**Hand-over after the visit: electric linear actuator for a transfer-machine builder**

The customer lifts and presses parts on slides now driven by air cylinders. They want an electric linear actuator with a push rod, run by the servo drive already in their cabinet. We expect 500 a year.

**Work**
- Stroke 76.2 mm, top speed 610 mm/s.
- Thrust 810 N continuous, 2,570 N in short peaks, both directions.
- Lifts 65 kg along the rod in a 40 °C hall, and must hold it when power fails.
- Restarts after a power cut without a reference run.
- Five million strokes out and back.

**Room**
- Body at most 95 mm wide. Height at most 140 mm from the underside, cable sockets included.
- Length at most 440 mm, rod in, thread included.
- Mass at most 8 kg; one fitter hangs it overhead.

**What it meets**
- Machine plate: 60 mm through bore for a 2 mm high pilot, and four M8 screws on 70 mm wide by 36 mm high. Some machines use side brackets instead: two M8 each side, 44 mm apart, 21 mm behind the face.
- Slide: takes a male M16x1.5 thread, 35 mm free. It runs on its own rails, carries all side load and stops the thread from turning.
- Drive: 230 V three-phase, 2.6 A continuous, 8.5 A peak, plus 24 V. Ready-made cables with M23 plugs, one for power and one for signals, arrive from the mounting end.

**Surroundings**
- Coolant spray from all sides: IP66.
- Fitters want to grease it and change the front seal without taking it off the machine.

**Cost:** works cost near €1,100.

**Our shop:** a mid-size drive builder with lathes, mills, grinders, a laser, presses and an assembly room. Outside firms cast, forge, mould, extrude, stamp, harden and plate for us, and we buy from the usual drive-component houses.

**Design reasoning**

## What the slide asks of the shaft

Lifting 65 kg takes 65 × 9.81 = 638 N. I allow 30 N for rod seal and guide and 0.03 N m for bearings. The slide guides the load and holds the thread, so the rod can be round, with no guide against turning. The slide then has to hold at most the motor's 5.2 N m.

## Fitting motor and stroke into 440 mm

| Layout | Size at the limits | Result |
|---|---|---|
| Motor behind the screw | The 71 mm stack, two 11 mm end turns and 4 mm link ring add 97 mm, and the nut sleeve can be 16 mm shorter: 408.5 + 97 − 16 = 489.5 mm, before a coupling | Too long |
| Motor beside the screw | 83 mm motor + 60 mm head = 143 mm, before sockets | Too high |
| Nut turned by the motor, screw as rod | Fits | A threaded rod cannot be wiped to IP66 |
| Hollow rotor, screw and nut inside | 408.5 mm long, 83.6 mm wide, 123.7 mm high | Chosen |

The nut travels inside the rotor. Between the head's rear face and the rear stop lie the 66 mm nut sleeve, two 5 mm bumpers, 76.2 mm of stroke and 2.3 mm of spare travel: 154.5 mm. The motor sits around that length. With a plain 3 mm lip behind the nut the sleeve would be 50 mm long, and the motor's room 16 mm short; a 19 mm lip fills it and keeps both end stops at the ends of the stroke.

## Choosing the screw

| Screw | Consequence |
|---|---|
| Trapezoidal, about 40 % efficient | 810 N needs 3.3 N m continuous, twice what this motor gives |
| Ball screw, 5 mm lead | 610 mm/s needs 7,320 rpm |
| Ball screw, 20 mm lead | 2,570 N needs 9.2 N m |
| Planetary roller screw | Strong enough, but its price does not fit €1,100 |
| Ball screw 16 × 10 mm | 3,660 rpm; chosen |

At 90 % efficiency the 10 mm lead gives 2π × 0.9 / 0.01 = 565 N per N m.

| Case | Motor torque | Thrust after losses | Asked |
|---|---|---|---|
| Stall | 1.68 N m | 900 N | 810 N |
| 610 mm/s | 1.68 N m | 900 N | 810 N; 638 N to lift |
| Peak | 5.2 N m | 2,890 N | 2,570 N |

The stator is 76 mm outside, 52.5 mm inside and 71 mm long. A 55 mm stack gives 1.3 N m at 3,660 rpm and so 690 N, 120 N short. Torque grows with length: 1.3 × 71 / 55 = 1.68 N m, where 810 N needs (810 + 30) / 565 + 0.03 = 1.52 N m. Peak torque is a shear of 5.2 / (2π × 0.02625² × 0.071) = 17 kPa in the air gap.

It is wound to give the 1.68 N m at the drive's 2.6 A, which is 0.65 N m per A. At 3,660 rpm, or 383 rad/s, it then generates 0.65 / √3 × 383 = 144 V, well under the drive's 230 V. The drive's full 8.5 A would give 5.5 N m, so its peak is set to 8 A, which keeps the slide at 5.2 N m.

Five million cycles are 76 million turns. The screw, rated 5.4 kN, gives (5,400 / 840)³ = 266 million at full continuous thrust. With 8 % of the turns at the peak's 2,600 N it still gives 81 million.

## A rotor that lets the nut through

The rotor tube has a 37.5 mm bore, 0.75 mm clear of the 36 mm nut sleeve all round. Its outside carries eight magnets under a 0.25 mm glass-fibre band, with a 0.5 mm air gap.

Behind the motor, a hub takes the screw on a 1:10 taper with a key and lock nut. The double-row angular contact bearing on the hub, 25 × 52 × 20.6 mm, takes thrust both ways. Even at constant peak thrust, with an axial factor of 1.41, its 21 kN rating gives (21,000 / (1.41 × 2,600))³ = 188 million turns, so its size follows from the hub. The front bearing only centres the tube and floats against a wave spring. At 52 mm outside it passes the 52.5 mm stator bore, so it leads the magnets through at assembly and the motor can be opened again.

In push, the load runs through stud, rod end, tube, nut, screw, hub, main bearing and block, then by four M6 tie bolts to the head. At 4 N m each bolt pulls about 4 / (0.2 × 0.006) = 3.3 kN. The 13 kN total keeps the joints shut at peak thrust.

## End stops that cannot jam

Polyurethane bumpers stand 1.3 mm beyond the outward stroke and 1 mm beyond the inward one. The rear one would meet a turning hub and could wind itself tight. It lands instead on the loose washer of a needle thrust bearing.

## Keeping coolant out and grease in

O-rings close the section joints, the pilot ring and the connectors. Each stroke displaces π/4 × 3.0² × 7.62 = 54 cm³. A membrane breather in the rear face is there to pass this air, so that the rod does not suck coolant past its wiper; whether its flow keeps up at full speed, 7.07 cm² × 61 cm/s = 0.43 l/s, is to be tested; if not, a larger vent has to go in.

Wiper and bush sit in a screwed pilot ring that comes out through the machine's 60 mm bore. Grease enters at the rod end and runs between thrust tube and inner tube to the nut.

## Holding the load and knowing where it is

65 kg puts at most 638 × 0.01 / 2π = 1.0 N m on the screw. A spring-applied 4 N m brake, released by 24 V, holds it. The stroke is 7.62 turns, so a single-turn encoder would lose count without power; a multi-turn absolute one does not. A flexure holds its body, because its shaft follows the screw's run-out.

## Pieces, materials and how they are made

| Piece | Material | Process and reason |
|---|---|---|
| Front head, bearing block | 6061-T6 | Milled and bored, anodised; 500 a year does not call for casting tools |
| Rear cover | 6061-T6 | Milled from solid; a tube with a cap would add a sealed joint |
| Motor housing | 6063-T6 | Extruded, then bored; the die gives the 167 mm long tie-bolt holes |
| Pilot ring | Stainless 303 | Turned; it stands in the spray |
| Thrust tube | 42CrMo4 | Turned, ground, hard chromed for the bush |
| Rod end, stud | 42CrMo4 | Turned, zinc plated |
| Nut sleeve; inner tube; tube plug | C45; S235; 6061-T6 | Turned; the inner tube is drawn tube, only faced and chamfered |
| Rotor tube | S355 | Turned from seamless tube, seats milled; it carries the magnets' flux |
| Hub, bearing retainer | 42CrMo4 | Turned from pre-hardened bar; the hub's fits are ground |
| Lead guard | PBT-GF30 V0 | Moulded with 1.8 mm walls and 0.6° draft; turned, most of the bar would be chips |
| Encoder plate; flexure | 6061-T6; stainless 301 | Laser cut |

Aluminium sections serve the 8 kg limit. Steel stays where thrust or magnet flux has to pass a small section. In rod and screw, the screw's M12x1 end has the highest direct stress from the load: 2,570 N / 91 mm² = 28 N/mm².

## Leads that never cross the rotor

Motor leads run from the rear end turns to the power connector on the same housing. The guard shuts them and their slack away from the rotor. Only the brake pair crosses a section joint, through a plug that mates as the housing closes. The encoder cable loops round the encoder, so the rear cover can come off still wired. No lead moves in use.

## Assembly and service

1. Build the rotor with hub and magnets, balance it, and press on the front bearing.
2. Build nut, sleeve and rod on the screw.
3. Shrink and bond the stator into the housing, wire it, fit guard and head.
4. Clamp the main bearing in the block; fit rotor, then screw.
5. Slide the motor over the rotor and fit the tie bolts.
6. Fit pilot ring, nipple and stud.
7. Add brake, encoder and rear cover.

To change the front seal, the fitter uncouples the slide, removes the nipple and unscrews the pilot ring, which passes over the stud. Once the stud is free the brake no longer holds the 65 kg, so the slide needs a locking pin to its frame that goes in first, with the rod fully out; the machine builder has to size and fit it. The rod, drawn back, then leaves 76.2 − 35 = 41.2 mm between stud and slide for the 27.5 mm long ring.

## Check against the brief

| Target | Verdict |
|---|---|
| 76.2 mm stroke | Met, with bumpers beyond both ends |
| 610 mm/s | Met by the motor: 3,660 rpm at 144 V of 230 V; the screw's maker has to allow 16 mm × 3,660 rpm = 58,560 |
| 810 N continuous | Met by calculation up to 610 mm/s: (1.68 − 0.03) × 565 − 30 = 900 N. That is 90 N over, on assumed friction and on torque scaled from a 55 mm stack, so the motor's maker has to confirm the winding, and thrust and winding temperature in the 40 °C hall are to be tested |
| 2,570 N peak | Met by calculation: 2,890 N either way, if torque follows current up to 8 A; the motor's maker has to vouch for at least 4.63 N m |
| 65 kg at 40 °C | Torque suffices at top speed, 900 N against 638 N; winding temperature to be tested |
| Holds 65 kg without power | Met: 4 N m against 1.0 N m |
| Restart without reference run | Met by the encoder: 4,096 turns against 7.62; the customer has to confirm that the drive reads it |
| Five million cycles | Screw met by calculation if peaks fill at most 8 % of the turns, a share to ask the customer for; bush and wiper wear to be tested |
| 95 × 140 × 440 mm | Met: 83.6 × 123.7 × 408.5 mm |
| 8 kg | Not shown: about 7.7 kg by estimate; my first budget was 6.3 kg. The first unit has to be weighed; if it is over, block and cover need pockets |
| Plate, brackets, M16x1.5, M23, drive supply | Met: 60 × 2 mm pilot; M8 at 70 × 36 mm, and 44 mm apart, 21 mm back; 35 mm of stud; sockets face the mounting end; 2.6 A, 8 A peak. Pins are still to be matched to the cables |
| IP66 | To be tested; vent and sockets are rated IP67, which leaves out jets, so they need IP66 as well |
| Grease and front seal on the machine | Grease met: rod out, the nipple is 88.7 mm before the head; seal met with the slide uncoupled, but on machines that lift only once the slide can be pinned |
| €1,100 | Not costed, which has to be done before release; served by ball screw, extruded housing, no casting tools and the slide's own guides |

Weak spots: the single bush takes no side load, which the slide carries, and the bumpers are for homing and creep only. The drive's travel limits must prevent a full-speed run into them. In a power cut only the brake can, so this stays open: its stopping distance has to be worked out, and the customer asked for stops on the slide.

## Still missing: a pinned slide

The model that follows lacks the slide's pin, which is not yet agreed with the machine builder. It holds up release for the machines that lift.

design.py (build123d, millimetres) builds the pieces and their assembly, and ends with product, the parts list, where each made piece names the folder of its shop programs. Its other words: bodies: what moves as one, the first standing still; joins: how the copies of a body hold; joints: a tree, each at 0 in the pose drawn; flexible: thin and springy; couples: gears, screws, belts and cables; cables: drawn only; order: each copy with the way it comes from, and how far; show: about six seconds of the product at work; stands: false if it is held, hung or bolted down; mounted: what a wall, door or bench holds; yearly: how many are made in a year; spec: the ratings, loads, sizes and flows of such a product; drives: what moves each axis; tools: tool points with their payload; unit: two parts of one bought reducer or screw. Part 1 of 3:

FILE: design.py
"""Integrated servo electric cylinder: 83 mm frame, 76.2 mm stroke, 10 mm lead ball screw, brake and absolute encoder.

Every piece is built along its own z, which runs from the rod toward the rear; its y is up.
Turned contours are lists of (diameter, z) corners; a third number is the corner's chamfer.
"""
import math

from build123d import *


# ---------------------------------------------------------------- frame
FRAME = 83.6
TUBE_FRAME = 82.8
CORNER_R = 4
AXIS_Z = FRAME / 2
HEAD_L = 29.5
HOUSING_L = 167
BLOCK_L = 52.5
COVER_L = 100.5
HOUSING_X = HEAD_L
BLOCK_X = HOUSING_X + HOUSING_L
COVER_X = BLOCK_X + BLOCK_L
REAR_X = COVER_X + COVER_L
TIE_PITCH = 66.5
TIE_L, TIE_THREAD_L, TIE_SHANK_D = 206, 24, 5.3  # the waisted shank clears the connector's screws
DOWEL_AT, COVER_DOWEL_AT = (-25.5, -36.5), (25.5, -36.5)  # they clock each section to the next
DOWEL_D, DOWEL_L, DOWEL_IN = 3, 10, 6
DOWEL_PRESS, DOWEL_SLIP = DOWEL_D - 0.02, DOWEL_D + 0.3
SLIP = 0.04  # play of a spigot in its bore
CORD, GLAND_W, GLAND_DEPTH = 1.5, 2.1, 1.15  # O-rings and their grooves, ISO 3601-2
SPIGOT_D, SPIGOT_L, SPIGOT_GLAND = 78, 6, 1.5  # both ends of the bearing block
PITCH = {3: 0.5, 4: 0.7, 5: 0.8, 6: 1, 8: 1.25}  # ISO 261 coarse threads
CLEAR = {3: 3.4, 4: 4.5, 5: 5.5, 6: 6.6}  # ISO 273 clearance holes
DRILL_POINT, JIG_POINT = 140, 118  # carbide drills on the machines, steel drills in jigs

# ---------------------------------------------------------------- stroke and drive
STROKE, LEAD = 76.2, 10
ROD_D = 30
ROD_RUN_D = ROD_D - 0.03  # f7 over the chrome, as the wrapped bush wants its shaft
FRONT_BEARING = (40, 52, 7)  # 6808: bore, outside, width; it passes the stator's bore and leads the rotor through it
MAIN_BEARING = (25, 52, 20.6)  # 3205
FRONT_BALLS, MAIN_BALLS = (3.5, [3.5], 0.3), (7.9, [5.9, 14.7], 0.6)  # size, rows and the rings' chamfer
FRONT_BEARING_X, MAIN_BEARING_Z = 47, 9.5
MAIN_BEARING_X = BLOCK_X + MAIN_BEARING_Z
STATOR_D, STATOR_BORE, STACK_L, STATOR_X = 76, 52.5, 71, 72
END_TURN, LINK_RING_L, SLOTS, SHOE = 11, 4, 12, 1.5
POLES, MAGNET_W, BAND_T, AIR_GAP = 8, 12, 0.25, 0.5  # the gap lies outside the magnets' band
MAGNET_R = STATOR_BORE / 2 - AIR_GAP - BAND_T

# ---------------------------------------------------------------- pilot ring, bush and wiper
PILOT_D, PILOT_PROUD, PILOT_FLANGE_L = 60, 2, 7
PILOT_NECK_D, PILOT_NECK_END, PILOT_GLAND = 50, 13, 9
PILOT_THREAD, PILOT_RELIEF = (48, 1.5), (45.7, 3)
SPANNER_HOLES, SPANNER_D, SPANNER_PCD, SPANNER_DEPTH = 6, 5, 51, 4
WIPER_LIP_BORE, WIPER_LIP_L = 36.4, 1.5
WIPER_D, WIPER_L = 38, 5  # groove of a double-lip wiper 30 x 38 x 5, ISO 6195 C
WIPER_END = WIPER_LIP_L + WIPER_L
BUSH_D, BUSH_L, BUSH_PRESS, BUSH_PLAY = 34, 20, 0.05, 0.07  # wrapped bush ISO 3547, with its play as fitted
ROD_CLEAR, BUSH_Z = ROD_D + 1, WIPER_END + 1  # a land parts wiper and bush
PILOT_L = BUSH_Z + BUSH_L
HEAD_WEB_Z = PILOT_L - PILOT_PROUD + 0.3  # the head's web keeps the bush in
PILOT_OUTSIDE = [(PILOT_D, 0, 0.3), (PILOT_D, PILOT_FLANGE_L, 0.3), (PILOT_NECK_D - SLIP, PILOT_FLANGE_L), (PILOT_NECK_D - SLIP, PILOT_NECK_END, 0.4),
                 (PILOT_THREAD[0], PILOT_NECK_END), (PILOT_THREAD[0], PILOT_L, 1)]
PILOT_INSIDE = [(WIPER_LIP_BORE, 0, 0.3), (WIPER_LIP_BORE, WIPER_END), (ROD_CLEAR, WIPER_END), (ROD_CLEAR, BUSH_Z), (BUSH_D, BUSH_Z), (BUSH_D, PILOT_L, 0.5)]

# ---------------------------------------------------------------- front head
POCKET_W, POCKET_DEPTH = 16, 7.5
POCKET_R = 3  # the cutter leaves the corner round
MOUNT_PITCH, MOUNT_THREAD, MOUNT_DEPTH = (70, 36), 8, 11.5
SIDE_Z, SIDE_PITCH, SIDE_DEPTH = 21, 44, 14.5  # the same on both sides
HEAD_SPIGOT_D, HEAD_SPIGOT_L, HEAD_GLAND, HEAD_BOSS_D, HEAD_RELIEF = 68, 8, 3, 60, (48.5, 3)
HEAD_RECESS_D, BUMPER_SEAT_D, BUMPER_T = 46, 48, 5  # the front bumper snaps into a groove behind the web
TRAP_D, TRAP_Z, TRAP_W = 53, HEAD_L + BUMPER_T + 1, 4  # catches the spent grease that the rotor's lip throws off
AIR_HOLE_D, AIR_HOLE_Z = 3.3, 42  # on top, behind the trap: the air that the rod displaces need not pass the bearing
BEARING_SEAT_D, SPRING_Z = FRONT_BEARING[1] + 0.015, FRONT_BEARING_X - 2.5  # H7: the front bearing floats on its wave spring
HEAD_SEAT_Z = PILOT_FLANGE_L - PILOT_PROUD
HEAD_THREAD_Z = PILOT_NECK_END - PILOT_PROUD + 0.5
HEAD_END = FRONT_BEARING_X + FRONT_BEARING[2] + 4
HEAD_SPIGOT = [(HEAD_SPIGOT_D - SLIP, HEAD_L), (HEAD_SPIGOT_D - SLIP, HEAD_L + HEAD_SPIGOT_L, 0.6), (HEAD_BOSS_D, HEAD_L + HEAD_SPIGOT_L), (HEAD_BOSS_D, HEAD_END, 0.5)]
HEAD_INSIDE = [(PILOT_D + 0.2, 0, 0.2), (PILOT_D + 0.2, HEAD_SEAT_Z), (PILOT_NECK_D, HEAD_SEAT_Z, 0.7), (PILOT_NECK_D, HEAD_THREAD_Z), (PILOT_THREAD[0], HEAD_THREAD_Z),
               (PILOT_THREAD[0], HEAD_WEB_Z), (ROD_CLEAR, HEAD_WEB_Z, 0.3), (ROD_CLEAR, HEAD_L, 0.3), (HEAD_RECESS_D, HEAD_L), (HEAD_RECESS_D, SPRING_Z, 0.3),
               (BEARING_SEAT_D, SPRING_Z), (BEARING_SEAT_D, HEAD_END, 1)]

# ---------------------------------------------------------------- connectors: M23 right-angle receptacles, flange 26 with M3 on a 20 square
POWER_AT, FEEDBACK_AT = (172.5, 21), (317.5, -21)
FLANGE_W, FLANGE_T, FLANGE_PITCH = 26, 3, 20
WIRE_HOLE_D, WIRE_HOLE_DEPTH, FLANGE_TAP_DEPTH = 14, 17, 7.5
CONNECTOR_AXIS, CONNECTOR_TOP, CONNECTOR_REACH, CONNECTOR_BODY = 27.8, 40.5, 43, 24.5
SCREW_CORD, SCREW_GLAND_D, SCREW_GLAND_DEPTH = 1, 5.5, 0.8  # an O-ring round each flange screw
GROMMET_BORE, GROMMET_L, GROMMET_SEAT_D, GROMMET_COLLAR = 12, 10, 15.5, 1
FLANGE_SEAL_D, CONTACT_TAILS = 16, 18  # the O-ring under the flange, and the height of the crimp contacts over it

# ---------------------------------------------------------------- motor housing, inside
EXTRUDED_BORE, TIE_BORE, END_TURN_BORE = 66, 7.2, 74
STATOR_Z = STATOR_X - HOUSING_X
STATOR_SHRINK, STATOR_LAND, STATOR_BOND = 0.1, 10, 0.15  # the shrink fit eases when hot, so epoxy between its two lands holds as well
BOND_GROOVE = [(STATOR_D, STATOR_Z + STATOR_LAND), (STATOR_D + 2 * STATOR_BOND, STATOR_Z + STATOR_LAND + 1),
               (STATOR_D + 2 * STATOR_BOND, STATOR_Z + STACK_L - STATOR_LAND - 1), (STATOR_D, STATOR_Z + STACK_L - STATOR_LAND)]
GUARD_T = 1.8
GUARD_Z = HOUSING_L - SPIGOT_L - 0.1 - GUARD_T  # the block's spigot shuts the lead guard's flange in against this step
HOUSING_INSIDE = [(HEAD_SPIGOT_D, 0, 0.8), (HEAD_SPIGOT_D, HEAD_SPIGOT_L + 1, 0.5), (END_TURN_BORE, HEAD_SPIGOT_L + 1), (END_TURN_BORE, STATOR_Z, 0.3), (STATOR_D, STATOR_Z),
                  (STATOR_D, GUARD_Z, 0.3), (SPIGOT_D, GUARD_Z), (SPIGOT_D, HOUSING_L, 0.6)]
GUARD_KEY_D, GUARD_KEY_L, GUARD_KEY_R, GUARD_KEY_ANGLE = 4, 3, 36.8, 225  # the notch that clocks the guard
EARTH_ANGLE, EARTH_R, EARTH_Z, EARTH_TILT = 303, 40.2, 142.5, 30  # the earth screw leans toward the open end, where a straight driver reaches it
EARTH_THREAD, EARTH_DEPTH, EARTH_SEAT_D = 4, 7.8, 10
EARTH_SEAT = Rot(0, 0, EARTH_ANGLE) * Pos(EARTH_R, 0, EARTH_Z) * Rot(0, -EARTH_TILT, 0)

# ---------------------------------------------------------------- lead guard and the plug across the joint
GUARD_D, GUARD_BORE, GUARD_DRAFT = SPIGOT_D - 0.2, STATOR_BORE + 0.5, 0.6
GUARD_L = GUARD_Z - (STATOR_Z + STACK_L + END_TURN + 0.3)  # its tube runs inside the winding's link ring, up to the end insulator
GUARD_X = HOUSING_X + GUARD_Z
GUARD_FLAT = GUARD_D / 2 - 0.6  # the gate lies on this flat, so its vestige clears the O-ring's bore
JOINT_PLUG_D, JOINT_PLUG_FLOAT, JOINT_NOSE_D, JOINT_NOSE_L, JOINT_TAIL_L = 5, 0.3, 4, 7.6, 8
JOINT_SOCKET_D, JOINT_SOCKET_IN, JOINT_SOCKET_X = 6, 5, 194

# ---------------------------------------------------------------- bearing block and retainer, inside
BLOCK_END = BLOCK_L + SPIGOT_L
BLOCK_REAR_BORE = 46  # the bearing's shoulder; it passes the 45 mm socket for a KM5 lock nut
MAIN_SEAT_D = MAIN_BEARING[1] - 0.02  # N7, since the aluminium grows away from the ring when warm
BRAKE_D, BRAKE_PILOT = 58, 2
RETAINER_D, RETAINER_T, RETAINER_L, RETAINER_ROOM_D = 71.6, 6, 8, 72
RETAINER_GAP = 0.3  # the flange stays off the block, so the screws always clamp the outer ring
RETAINER_X = MAIN_BEARING_X - RETAINER_L
RETAINER_FLOOR = RETAINER_X - BLOCK_X + RETAINER_T + RETAINER_GAP
# Six long screws draw the retainer from behind, 3 kN each: they stretch 0.055 mm, and the block's growth at 90 C adds 0.014
RETAINER_R, RETAINER_SCREWS, RETAINER_THREAD, RETAINER_SCREW_L, RETAINER_SINK_D = 30.5, 6, 4, 45, 8
RETAINER_SINK = BLOCK_X + BLOCK_END - RETAINER_X - RETAINER_SCREW_L
BLOCK_INSIDE = [(RETAINER_ROOM_D, -SPIGOT_L, 0.3), (RETAINER_ROOM_D, RETAINER_FLOOR), (MAIN_SEAT_D, RETAINER_FLOOR, 0.5), (MAIN_SEAT_D, MAIN_BEARING_Z + MAIN_BEARING[2]),
                (BLOCK_REAR_BORE, MAIN_BEARING_Z + MAIN_BEARING[2], 0.3), (BLOCK_REAR_BORE, BLOCK_END - BRAKE_PILOT, 0.3),
                (BRAKE_D + SLIP, BLOCK_END - BRAKE_PILOT), (BRAKE_D + SLIP, BLOCK_END, 0.4)]
BLOCK_FRONT_SPIGOT = [(SPIGOT_D - SLIP, -SPIGOT_L, 0.5), (SPIGOT_D - SLIP, 0)]
BLOCK_REAR_SPIGOT = [(SPIGOT_D - SLIP, BLOCK_L), (SPIGOT_D - SLIP, BLOCK_END, 0.5)]
TIE_DEPTH, COVER_SCREW_DEPTH, M3_DEPTH = 19, 12, 7.5
RETAINER_OUTSIDE = [(RETAINER_D, 0, 0.3), (RETAINER_D, RETAINER_T, 0.3), (MAIN_BEARING[1] - 0.1, RETAINER_T), (MAIN_BEARING[1] - 0.1, RETAINER_L, 0.3)]
RETAINER_INSIDE = [(BLOCK_REAR_BORE, 0, 0.3), (BLOCK_REAR_BORE, RETAINER_L, 0.3)]
PASSAGE_R, PASSAGE_D, LINER_D, LINER_BORE, LINER_FLARE, RETAINER_NOTCH_W = 32.5, 4.2, 4, 3, 0.8, 6.4
BRAKE_LEAD_ANGLE, AIR_ANGLE = 90, 210  # one passage takes the brake's leads, the other lets the motor breathe through the rear cover
LINER_Z = RETAINER_FLOOR + JOINT_SOCKET_IN + LINER_FLARE

# ---------------------------------------------------------------- rear cover, inside and rear face
COVER_BORE, COVER_FLOOR = 76, 4
COVER_SCREW_L, COVER_SINK_D, COVER_SINK = 100, 10, 10.5
COVER_INSIDE = [(SPIGOT_D, 0, 0.6), (SPIGOT_D, SPIGOT_L + 0.5), (COVER_BORE, SPIGOT_L + 0.5, 0.3), (COVER_BORE, COVER_L - COVER_FLOOR)]
BREATHER_THREAD, BREATHER_IN, BREATHER_H, BREATHER_SEAL_D = (12, 1), 6, 5.5, 13  # membrane vent in the rear face

# ---------------------------------------------------------------- rod end, stud and grease nipple
ROD_END_X, ROD_HEAD_L, ROD_FLATS, NIPPLE_FLAT, NIPPLE_Z = -18.5, 13, 26, 13.8, 6
ROD_HEAD_D = ROD_D - 0.2  # plated, and off centre in its thread, it still passes the bush
ROD_END_L, ROD_END_THREAD, ROD_END_RELIEF = 27, (25, 1), (23.5, 2)
STUD_THREAD, STUD_OUT = (16, 1.5), 35
STUD_IN, STUD_TAP_DEPTH, STUD_HOLE_DEPTH, STUD_POINT_D = 16, 18.5, 21, 13  # the stud is tightened onto its dog point
NIPPLE_THREAD = (6.35, 0.907)  # 1/4-28 taper, which locks and seals in three turns; drawn parallel
NIPPLE_IN, PORT_DRILL, PORT_TAP_DEPTH, PORT_DEPTH = 2.8, 5.5, 3.6, 5
GREASE_D, GREASE_R, GREASE_DEPTH = 2, 9.85, 19
PLUG_NOSE_D, PLUG_RECESS = 14, 1.5
ROD_END_OUTSIDE = [(ROD_HEAD_D, 0, 0.8), (ROD_HEAD_D, ROD_HEAD_L), (ROD_END_THREAD[0], ROD_HEAD_L), (ROD_END_THREAD[0], ROD_END_L, 0.7)]
STUD_OUTSIDE = [(STUD_THREAD[0], 0, 1), (STUD_THREAD[0], STUD_OUT + STUD_IN, 1), (STUD_POINT_D, STUD_OUT + STUD_IN), (STUD_POINT_D, STUD_OUT + STUD_HOLE_DEPTH, 0.5)]

# ---------------------------------------------------------------- thrust tube and ball nut
NUT_D, NUT_L, NUT_X, NUT_FLAT, NUT_RECESS, NUT_PORT_R = 28, 36, 123, 13, 2, 11.2
TUBE_X = ROD_END_X + ROD_HEAD_L
TUBE_L = NUT_X - TUBE_X
TUBE_BORE, TUBE_THREAD, TUBE_THREAD_L, TUBE_TAP_L = 24, (ROD_D, 1), 11, 16
TUBE_INSIDE = [(ROD_END_THREAD[0], 0), (ROD_END_THREAD[0], TUBE_TAP_L), (TUBE_BORE, TUBE_TAP_L), (TUBE_BORE, TUBE_L, 0.2)]
INNER_D, INNER_BORE = 20, 18
PLUG_X = ROD_END_X + ROD_END_L - PLUG_RECESS
PLUG_NOSE_L, PLUG_SHOULDER, PLUG_L, PLUG_GLAND = 3.5, 5, 13, 8
PLUG_OUTSIDE = [(PLUG_NOSE_D - 0.2, 0, 0.4), (PLUG_NOSE_D - 0.2, PLUG_NOSE_L), (INNER_D, PLUG_NOSE_L), (INNER_D, PLUG_SHOULDER), (INNER_BORE - 0.25, PLUG_SHOULDER), (INNER_BORE - 0.25, PLUG_L, 0.6)]
INNER_X = PLUG_X + PLUG_SHOULDER
INNER_L = NUT_X + NUT_RECESS - INNER_X - 0.2
INNER_OUTSIDE = [(INNER_D, 0), (INNER_D, INNER_L, 0.3)]
INNER_INSIDE = [(INNER_BORE, 0, 0.4), (INNER_BORE, INNER_L)]
SLEEVE_D, SLEEVE_THREAD_L, SLEEVE_LIP, SLEEVE_LIP_BORE, SLEEVE_RELIEF = 36, TUBE_THREAD_L, 19, 18, (30.4, 2)  # the long lip fills the length that the motor needs beyond the stroke
TUBE_RELIEF = (28.4, 3)
TUBE_RELIEF_Z = TUBE_L - TUBE_THREAD_L - TUBE_RELIEF[1]
TUBE_NOSE_D, TUBE_NOSE_L = 29, 0.9  # leads the wiper's lips up from the rod end's flats
TUBE_OUTSIDE = [(TUBE_NOSE_D, 0), (ROD_RUN_D, TUBE_NOSE_L), (ROD_RUN_D, TUBE_RELIEF_Z), (TUBE_THREAD[0], TUBE_RELIEF_Z), (TUBE_THREAD[0], TUBE_L, 0.6)]
FRONT_BUMPER, REAR_BUMPER, BUMPER_STRETCH = (ROD_CLEAR, BUMPER_SEAT_D - 0.2), (22, 31), 0.4  # bore and outside
BUMPER_SPIGOT_D, BUMPER_SPIGOT_L, BUMPER_NECK_L = 23.6, 2, 1.2  # the rear one is stretched over a barb, and can give 3 mm before this lands
SLEEVE_X = NUT_X - SLEEVE_THREAD_L
SLEEVE_SEAT = SLEEVE_THREAD_L + NUT_L
SLEEVE_L = SLEEVE_SEAT + SLEEVE_LIP
SLEEVE_SET_D, SLEEVE_SET_Z = 4, SLEEVE_THREAD_L + NUT_L / 2
SLEEVE_OUTSIDE = [(SLEEVE_D, 0, 0.3), (SLEEVE_D, SLEEVE_L, 0.5), (BUMPER_SPIGOT_D, SLEEVE_L), (BUMPER_SPIGOT_D, SLEEVE_L + BUMPER_SPIGOT_L, 0.4)]
SLEEVE_INSIDE = [(TUBE_THREAD[0], 0), (TUBE_THREAD[0], SLEEVE_THREAD_L + SLEEVE_RELIEF[1]), (NUT_D + SLIP, SLEEVE_THREAD_L + SLEEVE_RELIEF[1], 0.3), (NUT_D + SLIP, SLEEVE_SEAT),
                 (SLEEVE_LIP_BORE, SLEEVE_SEAT), (SLEEVE_LIP_BORE, SLEEVE_L + BUMPER_SPIGOT_L, 0.3)]

# ---------------------------------------------------------------- rotor and hub
OVERTRAVEL = 1
# The rear bumper lands on the loose washer of a needle thrust bearing, so the turning hub cannot wind itself tight on it
STOP_BEARING, STOP_RECESS = (19, 34, 3.7), 1.7
STOP_X = SLEEVE_X + SLEEVE_L + BUMPER_T + OVERTRAVEL
TAPER_X = STOP_X + STOP_BEARING[2]
HUB_X = TAPER_X - STOP_RECESS
ROTOR_BORE, HUB_SEAT_L, HUB_PRESS = 37.5, 8, 0.05  # 0.75 clear of the nut's sleeve; 4.5 mm of steel at a magnet's edge carry its flux at 1.4 T
HUB_RING_D, HUB_RING_T, HUB_SHOULDER_D = 50, 3, 32
NOTCHES, NOTCH_W, NOTCH_ROOT = 16, 4, 22.5  # the dogs of a forked spanner reach into the block and hold the hub here while its two nuts are tightened
HUB_JOURNAL_Z = MAIN_BEARING_X - HUB_X
HUB_L, HUB_THREAD, HUB_RELIEF_Z, HUB_RELIEF, HUB_NUT_L = 52.5, (25, 1.5), 39, (22.7, 2.5), 10.5
TAPER_D, TAPER_L, SHANK_D = 15, 30, 12  # taper 1:10
HUB_BORE = SHANK_D + 0.2
HUB_TAPER_END = STOP_RECESS + TAPER_L * (TAPER_D - HUB_BORE) / (TAPER_D - SHANK_D)
HUB_KEY, HUB_KEY_X, HUB_KEYWAY = (4, 12), TAPER_X + TAPER_L + 2, 7.9  # DIN 6885 A
BEARING_PRESS, STOP_PRESS = 0.015, 0.05
HUB_OUTSIDE = [(ROTOR_BORE + HUB_PRESS, 0, 0.5), (ROTOR_BORE + HUB_PRESS, HUB_SEAT_L), (HUB_RING_D, HUB_SEAT_L, 0.3), (HUB_RING_D, HUB_SEAT_L + HUB_RING_T, 0.3),
               (HUB_SHOULDER_D, HUB_SEAT_L + HUB_RING_T), (HUB_SHOULDER_D, HUB_JOURNAL_Z, 0.3), (MAIN_BEARING[0] + BEARING_PRESS, HUB_JOURNAL_Z),
               (MAIN_BEARING[0] + BEARING_PRESS, HUB_RELIEF_Z), (HUB_THREAD[0], HUB_RELIEF_Z), (HUB_THREAD[0], HUB_L, 1)]
HUB_INSIDE = [(STOP_BEARING[1] - STOP_PRESS, 0, 0.3), (STOP_BEARING[1] - STOP_PRESS, STOP_RECESS), (TAPER_D, STOP_RECESS, 0.4), (HUB_BORE, HUB_TAPER_END), (HUB_BORE, HUB_L, 0.3)]
PINS, PIN_L, PIN_DEPTH, PIN_Z = 3, 8, 9, 4.5  # tight in the hub and free in the rotor tube, they back up the press fit
PIN_ANGLES = [360 * k / PINS for k in range(PINS)]
ROTOR_D, ROTOR_END_D, ROTOR_LIP_D, ROTOR_X = 48, 43, FRONT_BEARING[0] - 0.2, TRAP_Z + TRAP_W - 1
ROTOR_L = HUB_X + HUB_SEAT_L - ROTOR_X
JOURNAL_Z, YOKE_Z, YOKE_L = FRONT_BEARING_X - ROTOR_X, STATOR_X - 2 - ROTOR_X, STACK_L + 4
ROTOR_OUTSIDE = [(ROTOR_LIP_D, 0, 0.3), (ROTOR_LIP_D, JOURNAL_Z - 1), (FRONT_BEARING[0] + BEARING_PRESS, JOURNAL_Z - 0.5), (FRONT_BEARING[0] + BEARING_PRESS, JOURNAL_Z + FRONT_BEARING[2]),
                 (ROTOR_END_D, JOURNAL_Z + FRONT_BEARING[2]), (ROTOR_END_D, YOKE_Z), (ROTOR_D, YOKE_Z, 0.3), (ROTOR_D, YOKE_Z + YOKE_L, 0.3), (ROTOR_END_D, YOKE_Z + YOKE_L), (ROTOR_END_D, ROTOR_L, 0.3)]
ROTOR_INSIDE = [(ROTOR_BORE, 0, 0.3), (ROTOR_BORE, ROTOR_L, 0.4)]
SEAT_FLOOR, SEAT_W, BOND = 22.4, MAGNET_W + 0.2, 0.05
SEAT_Z = STATOR_X + STACK_L / 2 - ROTOR_X
# The rings of holes are blind, so the tube keeps the screw's grease off the winding. They take the putty with which the banded rotor is balanced to G2.5
BALANCE_D, BALANCE_DEPTH, BALANCE_RINGS = 6, 1.5, (24, 119, 127)
SCREW_D, SCREW_X, BALL_D = 16, 38, 3.5
SCREW_THREAD, SCREW_THREAD_X = (SHANK_D, 1), (HUB_X + HUB_L - 3, HUB_X + HUB_L + 17)
BRAKE_SHOULDER_D, BRAKE_JOURNAL_D, ENCODER_JOURNAL_D, ENCODER_JOURNAL_L, ENCODER_TAP = 10.8, 10, 8, 13, 10

# ---------------------------------------------------------------- brake and encoder
STANDOFF_X = BLOCK_X + BLOCK_END
BRAKE_X = STANDOFF_X - BRAKE_PILOT
BRAKE_COIL_L, BRAKE_DISC_Z, BRAKE_DISC_T, BRAKE_L = 19, 24, 4, 31
BRAKE_SCREW_R, BRAKE_SOCKET_Z, BRAKE_SOCKET_R, BRAKE_SOCKET_ANGLE = 26, 10, 32.5, 55
BRAKE_HUB_X, BRAKE_HUB_L, BRAKE_HUB_TEETH_L, BRAKE_SET_Z = BRAKE_X + 22, 16, 9, 12.5
BRAKE_SET_ANGLES = (90, 210)
BRAKE_KEY = (3, 12)  # DIN 6885 A
STANDOFF_R, STANDOFF_L = 33.5, 40
PLATE_X = STANDOFF_X + STANDOFF_L
PLATE_D, PLATE_BORE, PLATE_T = 75, 50, 2.5
CLINCH_D, CLINCH_H, CLINCH_HOLE, CLINCH_SHANK = 6.3, 1.5, 4.2, 0.9  # two clinch nuts hold the flexure clear of the plate
FLEXURE_X = PLATE_X + PLATE_T + CLINCH_H
# Four thin leaves join the corners of a braced cross. Two bend for each way of run-out, at about 30 N/mm; torque only pulls along them
FLEXURE_T, FLEXURE_EAR_R, FLEXURE_HOLE_R, FLEXURE_PAD_D = 0.3, 31, 21, 7
LEAF_W, LEAF_R, LEAF_FILLET = 0.8, 24, 0.6
CROSS_D, CROSS_BORE, CROSS_ARM_W = 28, 16, 3.5
ENCODER_X = FLEXURE_X + FLEXURE_T
ENCODER_D, ENCODER_BOARD_Z, ENCODER_L, ENCODER_PLUG_ANGLE, ENCODER_SCREW_X = 50, 17, 34, 123, 316
BOARD_T = 1.6
WASHER_T, LUG_T, LUG_BARREL_L = 0.5, 0.8, 6
LUG_BARREL = Pos(-8, -LUG_BARREL_L / 2, 1.6) * Rot(-90, 0, 0)

BASE = (Align.CENTER, Align.CENTER, Align.MIN)
HANG = (Align.CENTER, Align.CENTER, Align.MAX)


def polar(radius, angle):
    return radius * math.cos(math.radians(angle)), radius * math.sin(math.radians(angle))


def circle_of(radius, count, first=0):
    return [polar(radius, first + 360 * k / count) for k in range(count)]


def corners_of(width, height):
    return [(i * width / 2, j * height / 2) for i, j in ((1, 1), (-1, 1), (-1, -1), (1, -1))]


TIE_HOLES = corners_of(TIE_PITCH, TIE_PITCH)
MOUNT_HOLES = corners_of(*MOUNT_PITCH)
FLANGE_HOLES = corners_of(FLANGE_PITCH, FLANGE_PITCH)
RETAINER_HOLES = circle_of(RETAINER_R, RETAINER_SCREWS)
LEAD_PASSAGE, AIR_PASSAGE = polar(PASSAGE_R, BRAKE_LEAD_ANGLE), polar(PASSAGE_R, AIR_ANGLE)
GUARD_KEY = polar(GUARD_KEY_R, GUARD_KEY_ANGLE)
BRAKE_HOLES = circle_of(BRAKE_SCREW_R, 3, 90)
STANDOFF_HOLES = circle_of(STANDOFF_R, 3, 30)
EAR_HOLES = circle_of(FLEXURE_EAR_R, 2)
ENCODER_HOLES = circle_of(FLEXURE_HOLE_R, 2, 90)


def contour(corners, outside=True):
    """The points (diameter, z) of a turned contour, with its chamfers; its two ends run out into end faces."""
    face = -10 if outside else 10
    path = [(corners[0][0] + face, corners[0][1]), *corners, (corners[-1][0] + face, corners[-1][1])]
    points = []
    for before, (d, z, *cut), after in zip(path, path[1:], path[2:]):
        for other in (before, after) if cut else ():
            share = cut[0] / math.hypot((other[0] - d) / 2, other[1] - z)
            points.append((d + (other[0] - d) * share, z + (other[1] - z) * share))
        if not cut:
            points.append((d, z))
    return points


def half_section(outside=None, inside=None):
    """Half of a turned shape; with a bore's contour alone, half of the room in that bore."""
    rim = contour(outside) if outside else contour(inside, False)
    core = contour(inside, False) if outside and inside else [(0, rim[0][1]), (0, rim[-1][1])]
    return Plane.XZ * Face(Wire.make_polygon([(d / 2, z) for d, z in rim + core[::-1]]))


def band(inner, outer, z, width):
    """The section of a plain ring or groove."""
    return half_section([(outer, z), (outer, z + width)], [(inner, z), (inner, z + width)])


def gland(bore, z):
    """The section of the O-ring groove in a spigot for that bore."""
    return band(bore - 2 * GLAND_DEPTH, bore + 1, z, GLAND_W)


def point_of(d, angle=DRILL_POINT):
    return d / 2 / math.tan(math.radians(angle / 2))


def tap_drill(thread):
    return round(thread - PITCH[thread], 1)


def drilled_depth(thread, depth):
    """A blind thread is drilled two pitches deeper."""
    return depth + 2 * PITCH[thread]


def blind(d, depth, angle=DRILL_POINT):
    """Drills from the current places, against their z."""
    Cylinder(d / 2, depth, align=HANG, mode=Mode.SUBTRACT)
    with Locations((0, 0, -depth)):
        Cone(0, d / 2, point_of(d, angle), align=HANG, mode=Mode.SUBTRACT)


def tapped(thread, depth, angle=DRILL_POINT):
    """A blind tapped hole from the current places, against their z."""
    Cylinder(thread / 2, depth, align=HANG, mode=Mode.SUBTRACT)
    blind(tap_drill(thread), drilled_depth(thread, depth), angle)


def front(z, points):
    """Places on a face that looks toward the rod."""
    return Locations(*[Pos(x, y, z) * Rot(180, 0, 0) for x, y in points])


def rear(z, points):
    return Locations(*[(x, y, z) for x, y in points])


def radial(radius, angle, z):
    """A place on a round face, with its z pointing outward."""
    return Rot(0, 0, angle) * Pos(radius, 0, z) * Rot(0, 90, 0)


def connector_seat(x, z):
    """The wire hole and four M3 holes under a connector. These run through the wall, so each is sealed under the flange and under the screw's head."""
    with Locations(Pos(x, TUBE_FRAME / 2, z) * Rot(-90, 0, 0)):
        Cylinder(WIRE_HOLE_D / 2, WIRE_HOLE_DEPTH, align=HANG, mode=Mode.SUBTRACT)
        Cylinder(GROMMET_SEAT_D / 2, GROMMET_COLLAR, align=HANG, mode=Mode.SUBTRACT)
        with Locations(*FLANGE_HOLES):
            tapped(3, FLANGE_TAP_DEPTH)
            Cylinder(SCREW_GLAND_D / 2, SCREW_GLAND_DEPTH, align=HANG, mode=Mode.SUBTRACT)


# ================================================================ made pieces
def make_front_head():
    with BuildPart() as head:
        with BuildSketch():
            RectangleRounded(FRAME, FRAME, CORNER_R)
        extrude(amount=HEAD_L)
        revolve(half_section(HEAD_SPIGOT), Axis.Z)
        revolve(gland(HEAD_SPIGOT_D, HEAD_L + HEAD_GLAND), Axis.Z, mode=Mode.SUBTRACT)
        revolve(half_section(inside=HEAD_INSIDE), Axis.Z, mode=Mode.SUBTRACT)
        revolve(band(ROD_CLEAR, HEAD_RELIEF[0], HEAD_WEB_Z - HEAD_RELIEF[1], HEAD_RELIEF[1]), Axis.Z, mode=Mode.SUBTRACT)
        revolve(band(ROD_CLEAR, BUMPER_SEAT_D, HEAD_L, BUMPER_T), Axis.Z, mode=Mode.SUBTRACT)
        revolve(band(ROD_CLEAR, TRAP_D, TRAP_Z, TRAP_W), Axis.Z, mode=Mode.SUBTRACT)
        with Locations(radial(0, 90, AIR_HOLE_Z)):
            Cylinder(AIR_HOLE_D / 2, HEAD_BOSS_D, align=BASE, mode=Mode.SUBTRACT)
        with BuildSketch():
            with GridLocations(FRAME, FRAME, 2, 2):
                RectangleRounded(2 * POCKET_W, 2 * POCKET_W, POCKET_R)
        extrude(amount=POCKET_DEPTH, mode=Mode.SUBTRACT)
        with front(0, TIE_HOLES):
            Hole(CLEAR[6] / 2)
        with front(0, MOUNT_HOLES):
            tapped(MOUNT_THREAD, MOUNT_DEPTH)
        with Locations(*[Pos(x, y, SIDE_Z) * Rot(0, math.copysign(90, x), 0) for x, y in corners_of(FRAME, SIDE_PITCH)]):
            tapped(MOUNT_THREAD, SIDE_DEPTH)
        with rear(HEAD_L, [DOWEL_AT]):
            blind(DOWEL_PRESS, DOWEL_IN + 0.5)
    return head.part


def make_motor_housing():
    with BuildPart() as housing:
        with BuildSketch():
            RectangleRounded(TUBE_FRAME, TUBE_FRAME, CORNER_R)
            Circle(EXTRUDED_BORE / 2, mode=Mode.SUBTRACT)
            with Locations(*TIE_HOLES):
                Circle(TIE_BORE / 2, mode=Mode.SUBTRACT)
        extrude(amount=HOUSING_L)
        revolve(half_section(inside=HOUSING_INSIDE), Axis.Z, mode=Mode.SUBTRACT)
        revolve(half_section(inside=BOND_GROOVE), Axis.Z, mode=Mode.SUBTRACT)
        connector_seat(POWER_AT[1], POWER_AT[0] - HOUSING_X)
        with Locations(EARTH_SEAT):
            Cylinder(EARTH_SEAT_D / 2, 2 * EARTH_SEAT_D, align=BASE, mode=Mode.SUBTRACT)
            tapped(EARTH_THREAD, EARTH_DEPTH, JIG_POINT)
        with rear(GUARD_Z, [GUARD_KEY]):
            Cylinder(GUARD_KEY_D / 2, GUARD_KEY_L, align=HANG, mode=Mode.SUBTRACT)
        with front(0, [DOWEL_AT]):
            blind(DOWEL_SLIP, DOWEL_IN, JIG_POINT)
        with rear(HOUSING_L, [DOWEL_AT]):
            blind(DOWEL_SLIP, DOWEL_IN, JIG_POINT)
    return housing.part


def make_bearing_block():
    with BuildPart() as block:
        with BuildSketch():
            RectangleRounded(FRAME, FRAME, CORNER_R)
        extrude(amount=BLOCK_L)
        revolve(half_section(BLOCK_FRONT_SPIGOT), Axis.Z)
        revolve(half_section(BLOCK_REAR_SPIGOT), Axis.Z)
        revolve(gland(SPIGOT_D, -SPIGOT_GLAND - GLAND_W), Axis.Z, mode=Mode.SUBTRACT)
        revolve(gland(SPIGOT_D, BLOCK_L + SPIGOT_GLAND), Axis.Z, mode=Mode.SUBTRACT)
        revolve(half_section(inside=BLOCK_INSIDE), Axis.Z, mode=Mode.SUBTRACT)
        with front(0, TIE_HOLES):
            tapped(6, TIE_DEPTH)
        with rear(BLOCK_L, TIE_HOLES):
            tapped(5, COVER_SCREW_DEPTH)
        with rear(BLOCK_END, RETAINER_HOLES):
            CounterBoreHole(CLEAR[RETAINER_THREAD] / 2, RETAINER_SINK_D / 2, RETAINER_SINK)
        with rear(BLOCK_END - BRAKE_PILOT, BRAKE_HOLES):
            tapped(3, M3_DEPTH)
        with rear(BLOCK_END, STANDOFF_HOLES):
            tapped(3, M3_DEPTH)
        with rear(BLOCK_END, [LEAD_PASSAGE, AIR_PASSAGE]):
            Hole(PASSAGE_D / 2)
        with front(RETAINER_FLOOR, [LEAD_PASSAGE]):
            Cylinder(JOINT_SOCKET_D / 2, LINER_Z - RETAINER_FLOOR, align=HANG, mode=Mode.SUBTRACT)
        with front(0, [DOWEL_AT]):
            blind(DOWEL_PRESS, DOWEL_IN + 0.5)
        with rear(BLOCK_L, [COVER_DOWEL_AT]):
            blind(DOWEL_PRESS, DOWEL_IN + 0.5)
    return block.part


def make_rear_cover():
    with BuildPart() as cover:
        with BuildSketch():
            RectangleRounded(TUBE_FRAME, TUBE_FRAME, CORNER_R)
        extrude(amount=COVER_L)
        revolve(half_section(inside=COVER_INSIDE), Axis.Z, mode=Mode.SUBTRACT)
        with rear(COVER_L, TIE_HOLES):
            CounterBoreHole(CLEAR[5] / 2, COVER_SINK_D / 2, COVER_SINK)
        with rear(COVER_L, [(0, 0)]):
            Hole(BREATHER_THREAD[0] / 2)
        connector_seat(FEEDBACK_AT[1], FEEDBACK_AT[0] - COVER_X)
        with front(0, [COVER_DOWEL_AT]):
            blind(DOWEL_SLIP, DOWEL_IN)
    return cover.part


def make_pilot_ring():
    with BuildPart() as ring:
        revolve(half_section(PILOT_OUTSIDE, PILOT_INSIDE), Axis.Z)
        revolve(band(ROD_CLEAR, WIPER_D, WIPER_LIP_L, WIPER_L), Axis.Z, mode=Mode.SUBTRACT)
        revolve(gland(PILOT_NECK_D, PILOT_GLAND), Axis.Z, mode=Mode.SUBTRACT)
        revolve(band(PILOT_RELIEF[0], PILOT_D, PILOT_NECK_END, PILOT_RELIEF[1]), Axis.Z, mode=Mode.SUBTRACT)
        with front(0, circle_of(SPANNER_PCD / 2, SPANNER_HOLES, 90)):
            blind(SPANNER_D, SPANNER_DEPTH)
    return ring.part


def make_lead_guard():
    """A flanged tube round the rotor: with the housing it shuts every lead of the motor into a ring-shaped room."""
    mouth = GUARD_BORE + 2 * (GUARD_L + GUARD_T) * math.tan(math.radians(GUARD_DRAFT))
    root = GUARD_BORE + 2 * GUARD_T + 2 * GUARD_L * math.tan(math.radians(GUARD_DRAFT))
    with BuildPart() as guard:
        revolve(half_section([(GUARD_BORE + 2 * GUARD_T, -GUARD_L, 0.3), (root, 0, 0.5), (GUARD_D, 0), (GUARD_D, GUARD_T)], [(GUARD_BORE, -GUARD_L), (mouth, GUARD_T, 1)]), Axis.Z)
        with Locations((GUARD_FLAT, 0, 0)):
            Box(GUARD_T, GUARD_D, GUARD_T, align=(Align.MIN, Align.CENTER, Align.MIN), mode=Mode.SUBTRACT)
        with rear(0, [GUARD_KEY]):
            Cylinder(GUARD_KEY_D / 2 - 0.1, GUARD_KEY_L - 0.5, align=HANG)
        with rear(GUARD_T, [LEAD_PASSAGE]):
            Hole((JOINT_PLUG_D + JOINT_PLUG_FLOAT) / 2)
    return guard.part


def make_rod_end():
    with BuildPart() as end:
        revolve(half_section(ROD_END_OUTSIDE), Axis.Z)
        revolve(band(ROD_END_RELIEF[0], ROD_D, ROD_HEAD_L, ROD_END_RELIEF[1]), Axis.Z, mode=Mode.SUBTRACT)
        with front(0, [(0, 0)]):
            Cylinder(STUD_THREAD[0] / 2, STUD_TAP_DEPTH, align=HANG, mode=Mode.SUBTRACT)
            Cylinder((STUD_THREAD[0] - STUD_THREAD[1]) / 2, STUD_HOLE_DEPTH, align=HANG, mode=Mode.SUBTRACT)
        with rear(ROD_END_L, [(0, 0)]):
            Cylinder(PLUG_NOSE_D / 2, PLUG_RECESS, align=HANG, mode=Mode.SUBTRACT)
        with BuildSketch():
            Rectangle(2 * ROD_D, 2 * ROD_D)
            with Locations((0, NIPPLE_FLAT - ROD_D / 2)):
                Rectangle(ROD_FLATS, ROD_D, mode=Mode.SUBTRACT)
        extrude(amount=ROD_HEAD_L, mode=Mode.SUBTRACT)
        with Locations(radial(NIPPLE_FLAT, 90, NIPPLE_Z)):
            Cylinder(NIPPLE_THREAD[0] / 2, PORT_TAP_DEPTH, align=HANG, mode=Mode.SUBTRACT)
            Cylinder(PORT_DRILL / 2, PORT_DEPTH, align=HANG, mode=Mode.SUBTRACT)
        with rear(ROD_END_L, [(0, GREASE_R)]):
            blind(GREASE_D, GREASE_DEPTH)
    return end.part


def make_stud():
    with BuildPart() as stud:
        revolve(half_section(STUD_OUTSIDE), Axis.Z)
    return stud.part


def make_thrust_tube():
    with BuildPart() as tube:
        revolve(half_section(TUBE_OUTSIDE, TUBE_INSIDE), Axis.Z)
        revolve(band(TUBE_RELIEF[0], SLEEVE_D, TUBE_RELIEF_Z, TUBE_RELIEF[1]), Axis.Z, mode=Mode.SUBTRACT)
    return tube.part


def make_inner_tube():
    with BuildPart() as tube:
        revolve(half_section(INNER_OUTSIDE, INNER_INSIDE), Axis.Z)
    return tube.part


def make_tube_plug():
    with BuildPart() as plug:
        revolve(half_section(PLUG_OUTSIDE), Axis.Z)
        revolve(gland(INNER_BORE, PLUG_GLAND), Axis.Z, mode=Mode.SUBTRACT)
    return plug.part


def make_nut_sleeve():
    with BuildPart() as sleeve:
        revolve(half_section(SLEEVE_OUTSIDE, SLEEVE_INSIDE), Axis.Z)
        revolve(band(NUT_D, SLEEVE_RELIEF[0], SLEEVE_THREAD_L, SLEEVE_RELIEF[1]), Axis.Z, mode=Mode.SUBTRACT)
        revolve(band(REAR_BUMPER[0] + BUMPER_STRETCH, SLEEVE_D, SLEEVE_L, BUMPER_NECK_L), Axis.Z, mode=Mode.SUBTRACT)
        with Locations(radial(SLEEVE_D / 2, 90, SLEEVE_SET_Z)):
            Cylinder(SLEEVE_SET_D / 2, (SLEEVE_D - NUT_D) / 2 + 1, align=HANG, mode=Mode.SUBTRACT)
    return sleeve.part


def make_rotor_tube():
    with BuildPart() as rotor:
        revolve(half_section(ROTOR_OUTSIDE, ROTOR_INSIDE), Axis.Z)
        with BuildSketch(*[Plane(radial(SEAT_FLOOR, 360 * k / POLES, SEAT_Z)) for k in range(POLES)]):
            SlotCenterToCenter(STACK_L, SEAT_W)
        extrude(amount=ROTOR_D / 2 - SEAT_FLOOR + 1, mode=Mode.SUBTRACT)
        with Locations(*[radial(ROTOR_END_D / 2, 360 * k / POLES, z) for z in BALANCE_RINGS for k in range(POLES)]):
            Cylinder(BALANCE_D / 2, BALANCE_DEPTH, align=HANG, mode=Mode.SUBTRACT)
        with Locations(*[radial(ROTOR_END_D / 2, angle, HUB_X + PIN_Z - ROTOR_X) for angle in PIN_ANGLES]):
            Cylinder(DOWEL_SLIP / 2, ROTOR_END_D - ROTOR_BORE, align=HANG, mode=Mode.SUBTRACT)
    return rotor.part


def make_hub():
    with BuildPart() as hub:
        revolve(half_section(HUB_OUTSIDE, HUB_INSIDE), Axis.Z)
        revolve(band(HUB_RELIEF[0], HUB_SHOULDER_D, HUB_RELIEF_Z, HUB_RELIEF[1]), Axis.Z, mode=Mode.SUBTRACT)
        with BuildSketch(Plane.XY.offset(HUB_SEAT_L)):
            with PolarLocations(NOTCH_ROOT + NOTCH_W, NOTCHES):
                SlotCenterToCenter(NOTCH_W, NOTCH_W)
        extrude(amount=HUB_RING_T, mode=Mode.SUBTRACT)
        with BuildSketch():
            Rectangle(HUB_KEYWAY, HUB_KEY[0], align=(Align.MIN, Align.CENTER))
        extrude(amount=HUB_L, mode=Mode.SUBTRACT)
        with Locations(*[radial(ROTOR_END_D / 2, angle, PIN_Z) for angle in PIN_ANGLES]):
            blind(DOWEL_PRESS, PIN_DEPTH)
    return hub.part


def make_bearing_retainer():
    with BuildPart() as retainer:
        revolve(half_section(RETAINER_OUTSIDE, RETAINER_INSIDE), Axis.Z)
        with front(0, RETAINER_HOLES):
            Hole(RETAINER_THREAD / 2)
        with BuildSketch():
            with Locations(*[Rot(0, 0, angle) * Pos(PASSAGE_R + RETAINER_NOTCH_W / 2, 0) for angle in (BRAKE_LEAD_ANGLE, AIR_ANGLE)]):
                SlotCenterToCenter(RETAINER_NOTCH_W, RETAINER_NOTCH_W)
        extrude(amount=RETAINER_T, mode=Mode.SUBTRACT)
    return retainer.part


def make_encoder_plate():
    with BuildPart() as plate:
        with BuildSketch():
            Circle(PLATE_D / 2)
            Circle(PLATE_BORE / 2, mode=Mode.SUBTRACT)
        extrude(amount=PLATE_T)
        with rear(PLATE_T, STANDOFF_HOLES):
            Hole(CLEAR[3] / 2)
        with rear(PLATE_T, EAR_HOLES):
            Hole(CLINCH_HOLE / 2)
    return plate.part


def make_encoder_flexure():
    width, height = 2 * LEAF_R + LEAF_W, 2 * FLEXURE_HOLE_R + LEAF_W
    diagonal = math.degrees(math.atan2(FLEXURE_HOLE_R, LEAF_R))
    with BuildPart() as flexure:
        with BuildSketch() as blank:
            Rectangle(width, height)
            Rectangle(width - 2 * LEAF_W, height - 2 * LEAF_W, mode=Mode.SUBTRACT)
            for angle in (diagonal, -diagonal):
                Rectangle(2 * width, CROSS_ARM_W, rotation=angle)
            Rectangle(width, height, mode=Mode.INTERSECT)
            Circle(CROSS_D / 2)
            with PolarLocations((LEAF_R + FLEXURE_EAR_R) / 2, 2):
                SlotCenterToCenter(FLEXURE_EAR_R - LEAF_R, FLEXURE_PAD_D)
            with Locations(*ENCODER_HOLES):
                Circle(FLEXURE_PAD_D / 2)
            fillet([v for v in blank.vertices() if min(abs(abs(v.X) - LEAF_R), abs(abs(v.Y) - FLEXURE_HOLE_R)) < LEAF_W and abs(v.X) < LEAF_R + LEAF_W], LEAF_FILLET)
            Circle(CROSS_BORE / 2, mode=Mode.SUBTRACT)
            with Locations(*EAR_HOLES, *ENCODER_HOLES):
                Circle(CLEAR[3] / 2, mode=Mode.SUBTRACT)
        extrude(amount=FLEXURE_T)
    return flexure.part


# ================================================================ bought units, to catalogue sizes
def make_stator_core():
    tooth, slot_bottom, slot_mouth = 6.5, 70, 2
    with BuildPart() as core:
        with BuildSketch():
            Circle(slot_bottom / 2)
            Circle(STATOR_BORE / 2 + SHOE, mode=Mode.SUBTRACT)
            with PolarLocations(STATOR_D / 2, SLOTS, 180 / SLOTS):
                Rectangle(STATOR_D - STATOR_BORE + SHOE, slot_mouth)
            with PolarLocations(STATOR_D / 2, SLOTS):
                Rectangle(STATOR_D - STATOR_BORE + SHOE, tooth, mode=Mode.SUBTRACT)
            Circle(slot_bottom / 2, mode=Mode.INTERSECT)
        slots = extrude(amount=STACK_L, mode=Mode.PRIVATE)
        revolve(half_section([(STATOR_D + STATOR_SHRINK, 0, 0.3), (STATOR_D + STATOR_SHRINK, STACK_L)], [(STATOR_BORE, 0), (STATOR_BORE, STACK_L)]), Axis.Z)
        add(slots, mode=Mode.SUBTRACT)
    return core.part

def make_stator_winding():
    """Twelve tooth coils and the ring that links them in star."""
    inner, depth, tooth, coil = 28, 6, 6.5, 14
    with BuildPart() as winding:
        with BuildSketch(*[Plane(radial(inner, 360 * k / SLOTS, STACK_L / 2)) for k in range(SLOTS)]):
            RectangleRounded(STACK_L + 2 * END_TURN, coil, 5)
            Rectangle(STACK_L, tooth, mode=Mode.SUBTRACT)
        extrude(amount=depth)
        revolve(band(2 * inner + 2, 2 * (inner + depth) + 2, STACK_L + END_TURN - 1, LINK_RING_L + 1), Axis.Z)
    return winding.part


def make_end_insulator():
    """The inner wall of the coil formers: it carries the stator's bore on under the end turns."""
    with BuildPart() as insulator:
        revolve(half_section([(STATOR_BORE + 2 * SHOE, 0), (STATOR_BORE + 2 * SHOE, END_TURN)], [(STATOR_BORE, 0), (STATOR_BORE, END_TURN, 0.8)]), Axis.Z)
    return insulator.part


def make_thermal_switch():
    """In its insulating cap."""
    with BuildPart() as switch:
        Box(6, 13, 4.5, align=BASE)
        fillet(switch.edges().filter_by(Axis.Y), 1.2)
    return switch.part


def make_magnet():
    with BuildPart() as magnet:
        with BuildSketch():
            Circle(MAGNET_R)
            with Locations((SEAT_FLOOR + BOND, 0)):
                Rectangle(MAGNET_W, MAGNET_W, align=(Align.MIN, Align.CENTER), mode=Mode.INTERSECT)
        extrude(amount=STACK_L)
    return magnet.part


def make_magnet_band():
    with BuildPart() as sleeve:
        revolve(band(2 * MAGNET_R + SLIP, 2 * (MAGNET_R + BAND_T), 0, STACK_L), Axis.Z)
    return sleeve.part


def keyseat(shaft_d, key, z):
    """The seat of a parallel key, DIN 6885, on the shaft's +x side."""
    with BuildSketch(Plane(radial(shaft_d / 2 - 0.6 * key[0], 0, z + key[1] / 2))) as seat:
        SlotOverall(key[1], key[0])
    return seat.sketch


def make_ball_screw():
    """Rolled screw, with its track up to the shoulder; bought with its ends machined: taper, lock nut thread, brake and encoder journals."""
    taper, end = TAPER_X - SCREW_X, PLATE_X + ENCODER_JOURNAL_L - SCREW_X
    with BuildPart() as screw:
        revolve(half_section([(SCREW_D, 0, 1), (SCREW_D, taper - 2), (TAPER_D, taper - 1), (TAPER_D, taper), (SHANK_D, taper + TAPER_L), (SHANK_D, SCREW_THREAD_X[1] - SCREW_X, 0.6),
                              (BRAKE_SHOULDER_D, SCREW_THREAD_X[1] - SCREW_X), (BRAKE_SHOULDER_D, BRAKE_HUB_X - SCREW_X), (BRAKE_JOURNAL_D, BRAKE_HUB_X - SCREW_X),
                              (BRAKE_JOURNAL_D, PLATE_X - SCREW_X, 0.3), (ENCODER_JOURNAL_D, PLATE_X - SCREW_X), (ENCODER_JOURNAL_D, end, 0.4)]), Axis.Z)
        extrude(keyseat(SHANK_D, HUB_KEY, HUB_KEY_X - SCREW_X), amount=HUB_KEY[0], mode=Mode.SUBTRACT)
        extrude(keyseat(BRAKE_JOURNAL_D, BRAKE_KEY, BRAKE_HUB_X + 1 - SCREW_X), amount=BRAKE_KEY[0], mode=Mode.SUBTRACT)
        with rear(end, [(0, 0)]):
            tapped(4, ENCODER_TAP)
        track = Edge.make_helix(LEAD, LEAD, SCREW_D / 2 + 0.3)
        groove = Solid.sweep(Plane.XZ * Pos(SCREW_D / 2 + 0.3, 0) * Face(Wire.make_circle(BALL_D / 2)), track, is_frenet=True)
        for k in range(int((taper - 2) / LEAD) + 1):
            add(Rot(0, 0, 20) * Pos(0, 0, (k - 1) * LEAD + 1) * groove, mode=Mode.SUBTRACT)
    return screw.part


def make_ball_nut():
    """Cylindrical nut with a flat, a seat for the inner tube and two grease ports."""
    port_d, port_l = 1.5, 8
    with BuildPart() as nut:
        revolve(half_section([(NUT_D, 0, 0.3), (NUT_D, NUT_L, 0.6)], [(INNER_D + 0.1, 0), (INNER_D + 0.1, NUT_RECESS), (SCREW_D + 0.1, NUT_RECESS), (SCREW_D + 0.1, NUT_L)]), Axis.Z)
        with Locations(radial(NUT_FLAT, 90, NUT_L / 2)):
            Box(10, NUT_D, 2, align=BASE, mode=Mode.SUBTRACT)
        with front(0, circle_of(NUT_PORT_R, 2)):
            Cylinder(port_d / 2, port_l + port_d, align=HANG, mode=Mode.SUBTRACT)
        with Locations((0, 0, port_l)):
            Box(2 * NUT_PORT_R, port_d / 1.5, port_d, mode=Mode.SUBTRACT)
    return nut.part


def make_inner_ring(size, ball, rows, edge):
    """rows: the z of each row of balls."""
    bore, outside, width = size
    pitch_d = (bore + outside) / 2
    with BuildPart() as ring:
        revolve(half_section([(pitch_d - 0.6 * ball, 0), (pitch_d - 0.6 * ball, width)], [(bore, 0, edge), (bore, width, edge)]), Axis.Z)
        with Locations(*[(0, 0, z) for z in rows]):
            Torus(pitch_d / 2, ball / 2 + 0.02, mode=Mode.SUBTRACT)
    return ring.part


def make_outer_ring(size, ball, rows, edge):
    """With its two gap seals, which stand back from the faces and do not rub, and each row of balls as a ring."""
    bore, outside, width = size
    pitch_d = (bore + outside) / 2
    with BuildPart() as ring:
        revolve(half_section([(outside, 0, edge), (outside, width, edge)], [(pitch_d + 0.6 * ball, 0), (pitch_d + 0.6 * ball, width)]), Axis.Z)
        for z in (0.6, width - 1.4):
            revolve(band(pitch_d - 0.6 * ball + 0.1, pitch_d + ball, z, 0.8), Axis.Z)
        with Locations(*[(0, 0, z) for z in rows]):
            Torus(pitch_d / 2, ball / 2)
    return ring.part


def make_stop_bearing():
    """Lipped washer with its cage of needles, which are drawn as a ring."""
    bore, outside, width = STOP_BEARING
    with BuildPart() as bearing:
        revolve(half_section([(outside - 2, 0.82), (outside - 2, 1.2), (outside, 1.2), (outside, width, 0.3)], [(bore + 1.1, 0.82), (bore + 1.1, 2.2), (bore + 2.4, 2.2), (bore + 2.4, width)]), Axis.Z)
    return bearing.part


def make_stop_washer():
    """The bearing's loose washer, captive by a lip that is curled behind the cage."""
    bore, outside, _ = STOP_BEARING
    with BuildPart() as washer:
        revolve(half_section([(outside - 1, 0), (outside - 1, 0.8), (bore + 1, 0.8), (bore + 1, 2.3), (bore + 2.1, 2.3), (bore + 2.1, 2.8)], [(bore, 0), (bore, 2.8)]), Axis.Z)
    return washer.part


def make_rod_bush():
    """Steel-backed, lined with bronze and PTFE; its butt joint is left out."""
    with BuildPart() as bush:
        revolve(half_section([(BUSH_D + BUSH_PRESS, 0, 0.5), (BUSH_D + BUSH_PRESS, BUSH_L, 0.5)], [(ROD_RUN_D + BUSH_PLAY, 0, 0.3), (ROD_RUN_D + BUSH_PLAY, BUSH_L, 0.3)]), Axis.Z)
    return bush.part


def make_wave_spring():
    """One open turn of four waves, 4 high when free, drawn a little into both of its seats."""
    outer, inner, thick, waves, turn = 25.7, 23.3, 0.5, 4, 352
    rise = FRONT_BEARING_X - SPRING_Z + 0.2 - thick
    with BuildPart() as spring:
        rims = [Edge.make_spline([Vector(*polar(r, a), rise / 2 * (1 - math.sin(math.radians(waves * a))) - 0.1) for a in range(0, turn + 1, 8)]) for r in (inner, outer)]
        add(Solid.extrude(Face.make_surface_from_curves(*rims), (0, 0, thick)))
    return spring.part


def make_lock_nut():
    """Slotted bearing nut, with a nylon ring in its collar."""
    with BuildPart() as nut:
        revolve(half_section([(32, 0), (38, 1.7), (38, 7, 0.5), (33, 7), (33, HUB_NUT_L, 1)], [(HUB_THREAD[0], 0), (HUB_THREAD[0], HUB_NUT_L)]), Axis.Z)
        with PolarLocations(19, 4):
            Box(4, 5, HUB_NUT_L, align=BASE, mode=Mode.SUBTRACT)
    return nut.part


def teeth(root, tip):
    return Face(Wire.make_polygon([polar(r, 30 * k + a) for k in range(12) for r, a in ((root, -11), (tip, -4), (tip, 4), (root, 11))]))


BRAKE_PLUG = Rot(0, 0, BRAKE_SOCKET_ANGLE) * Pos(BRAKE_SOCKET_R, 0, BRAKE_SOCKET_Z) * Rot(180, 0, 0)
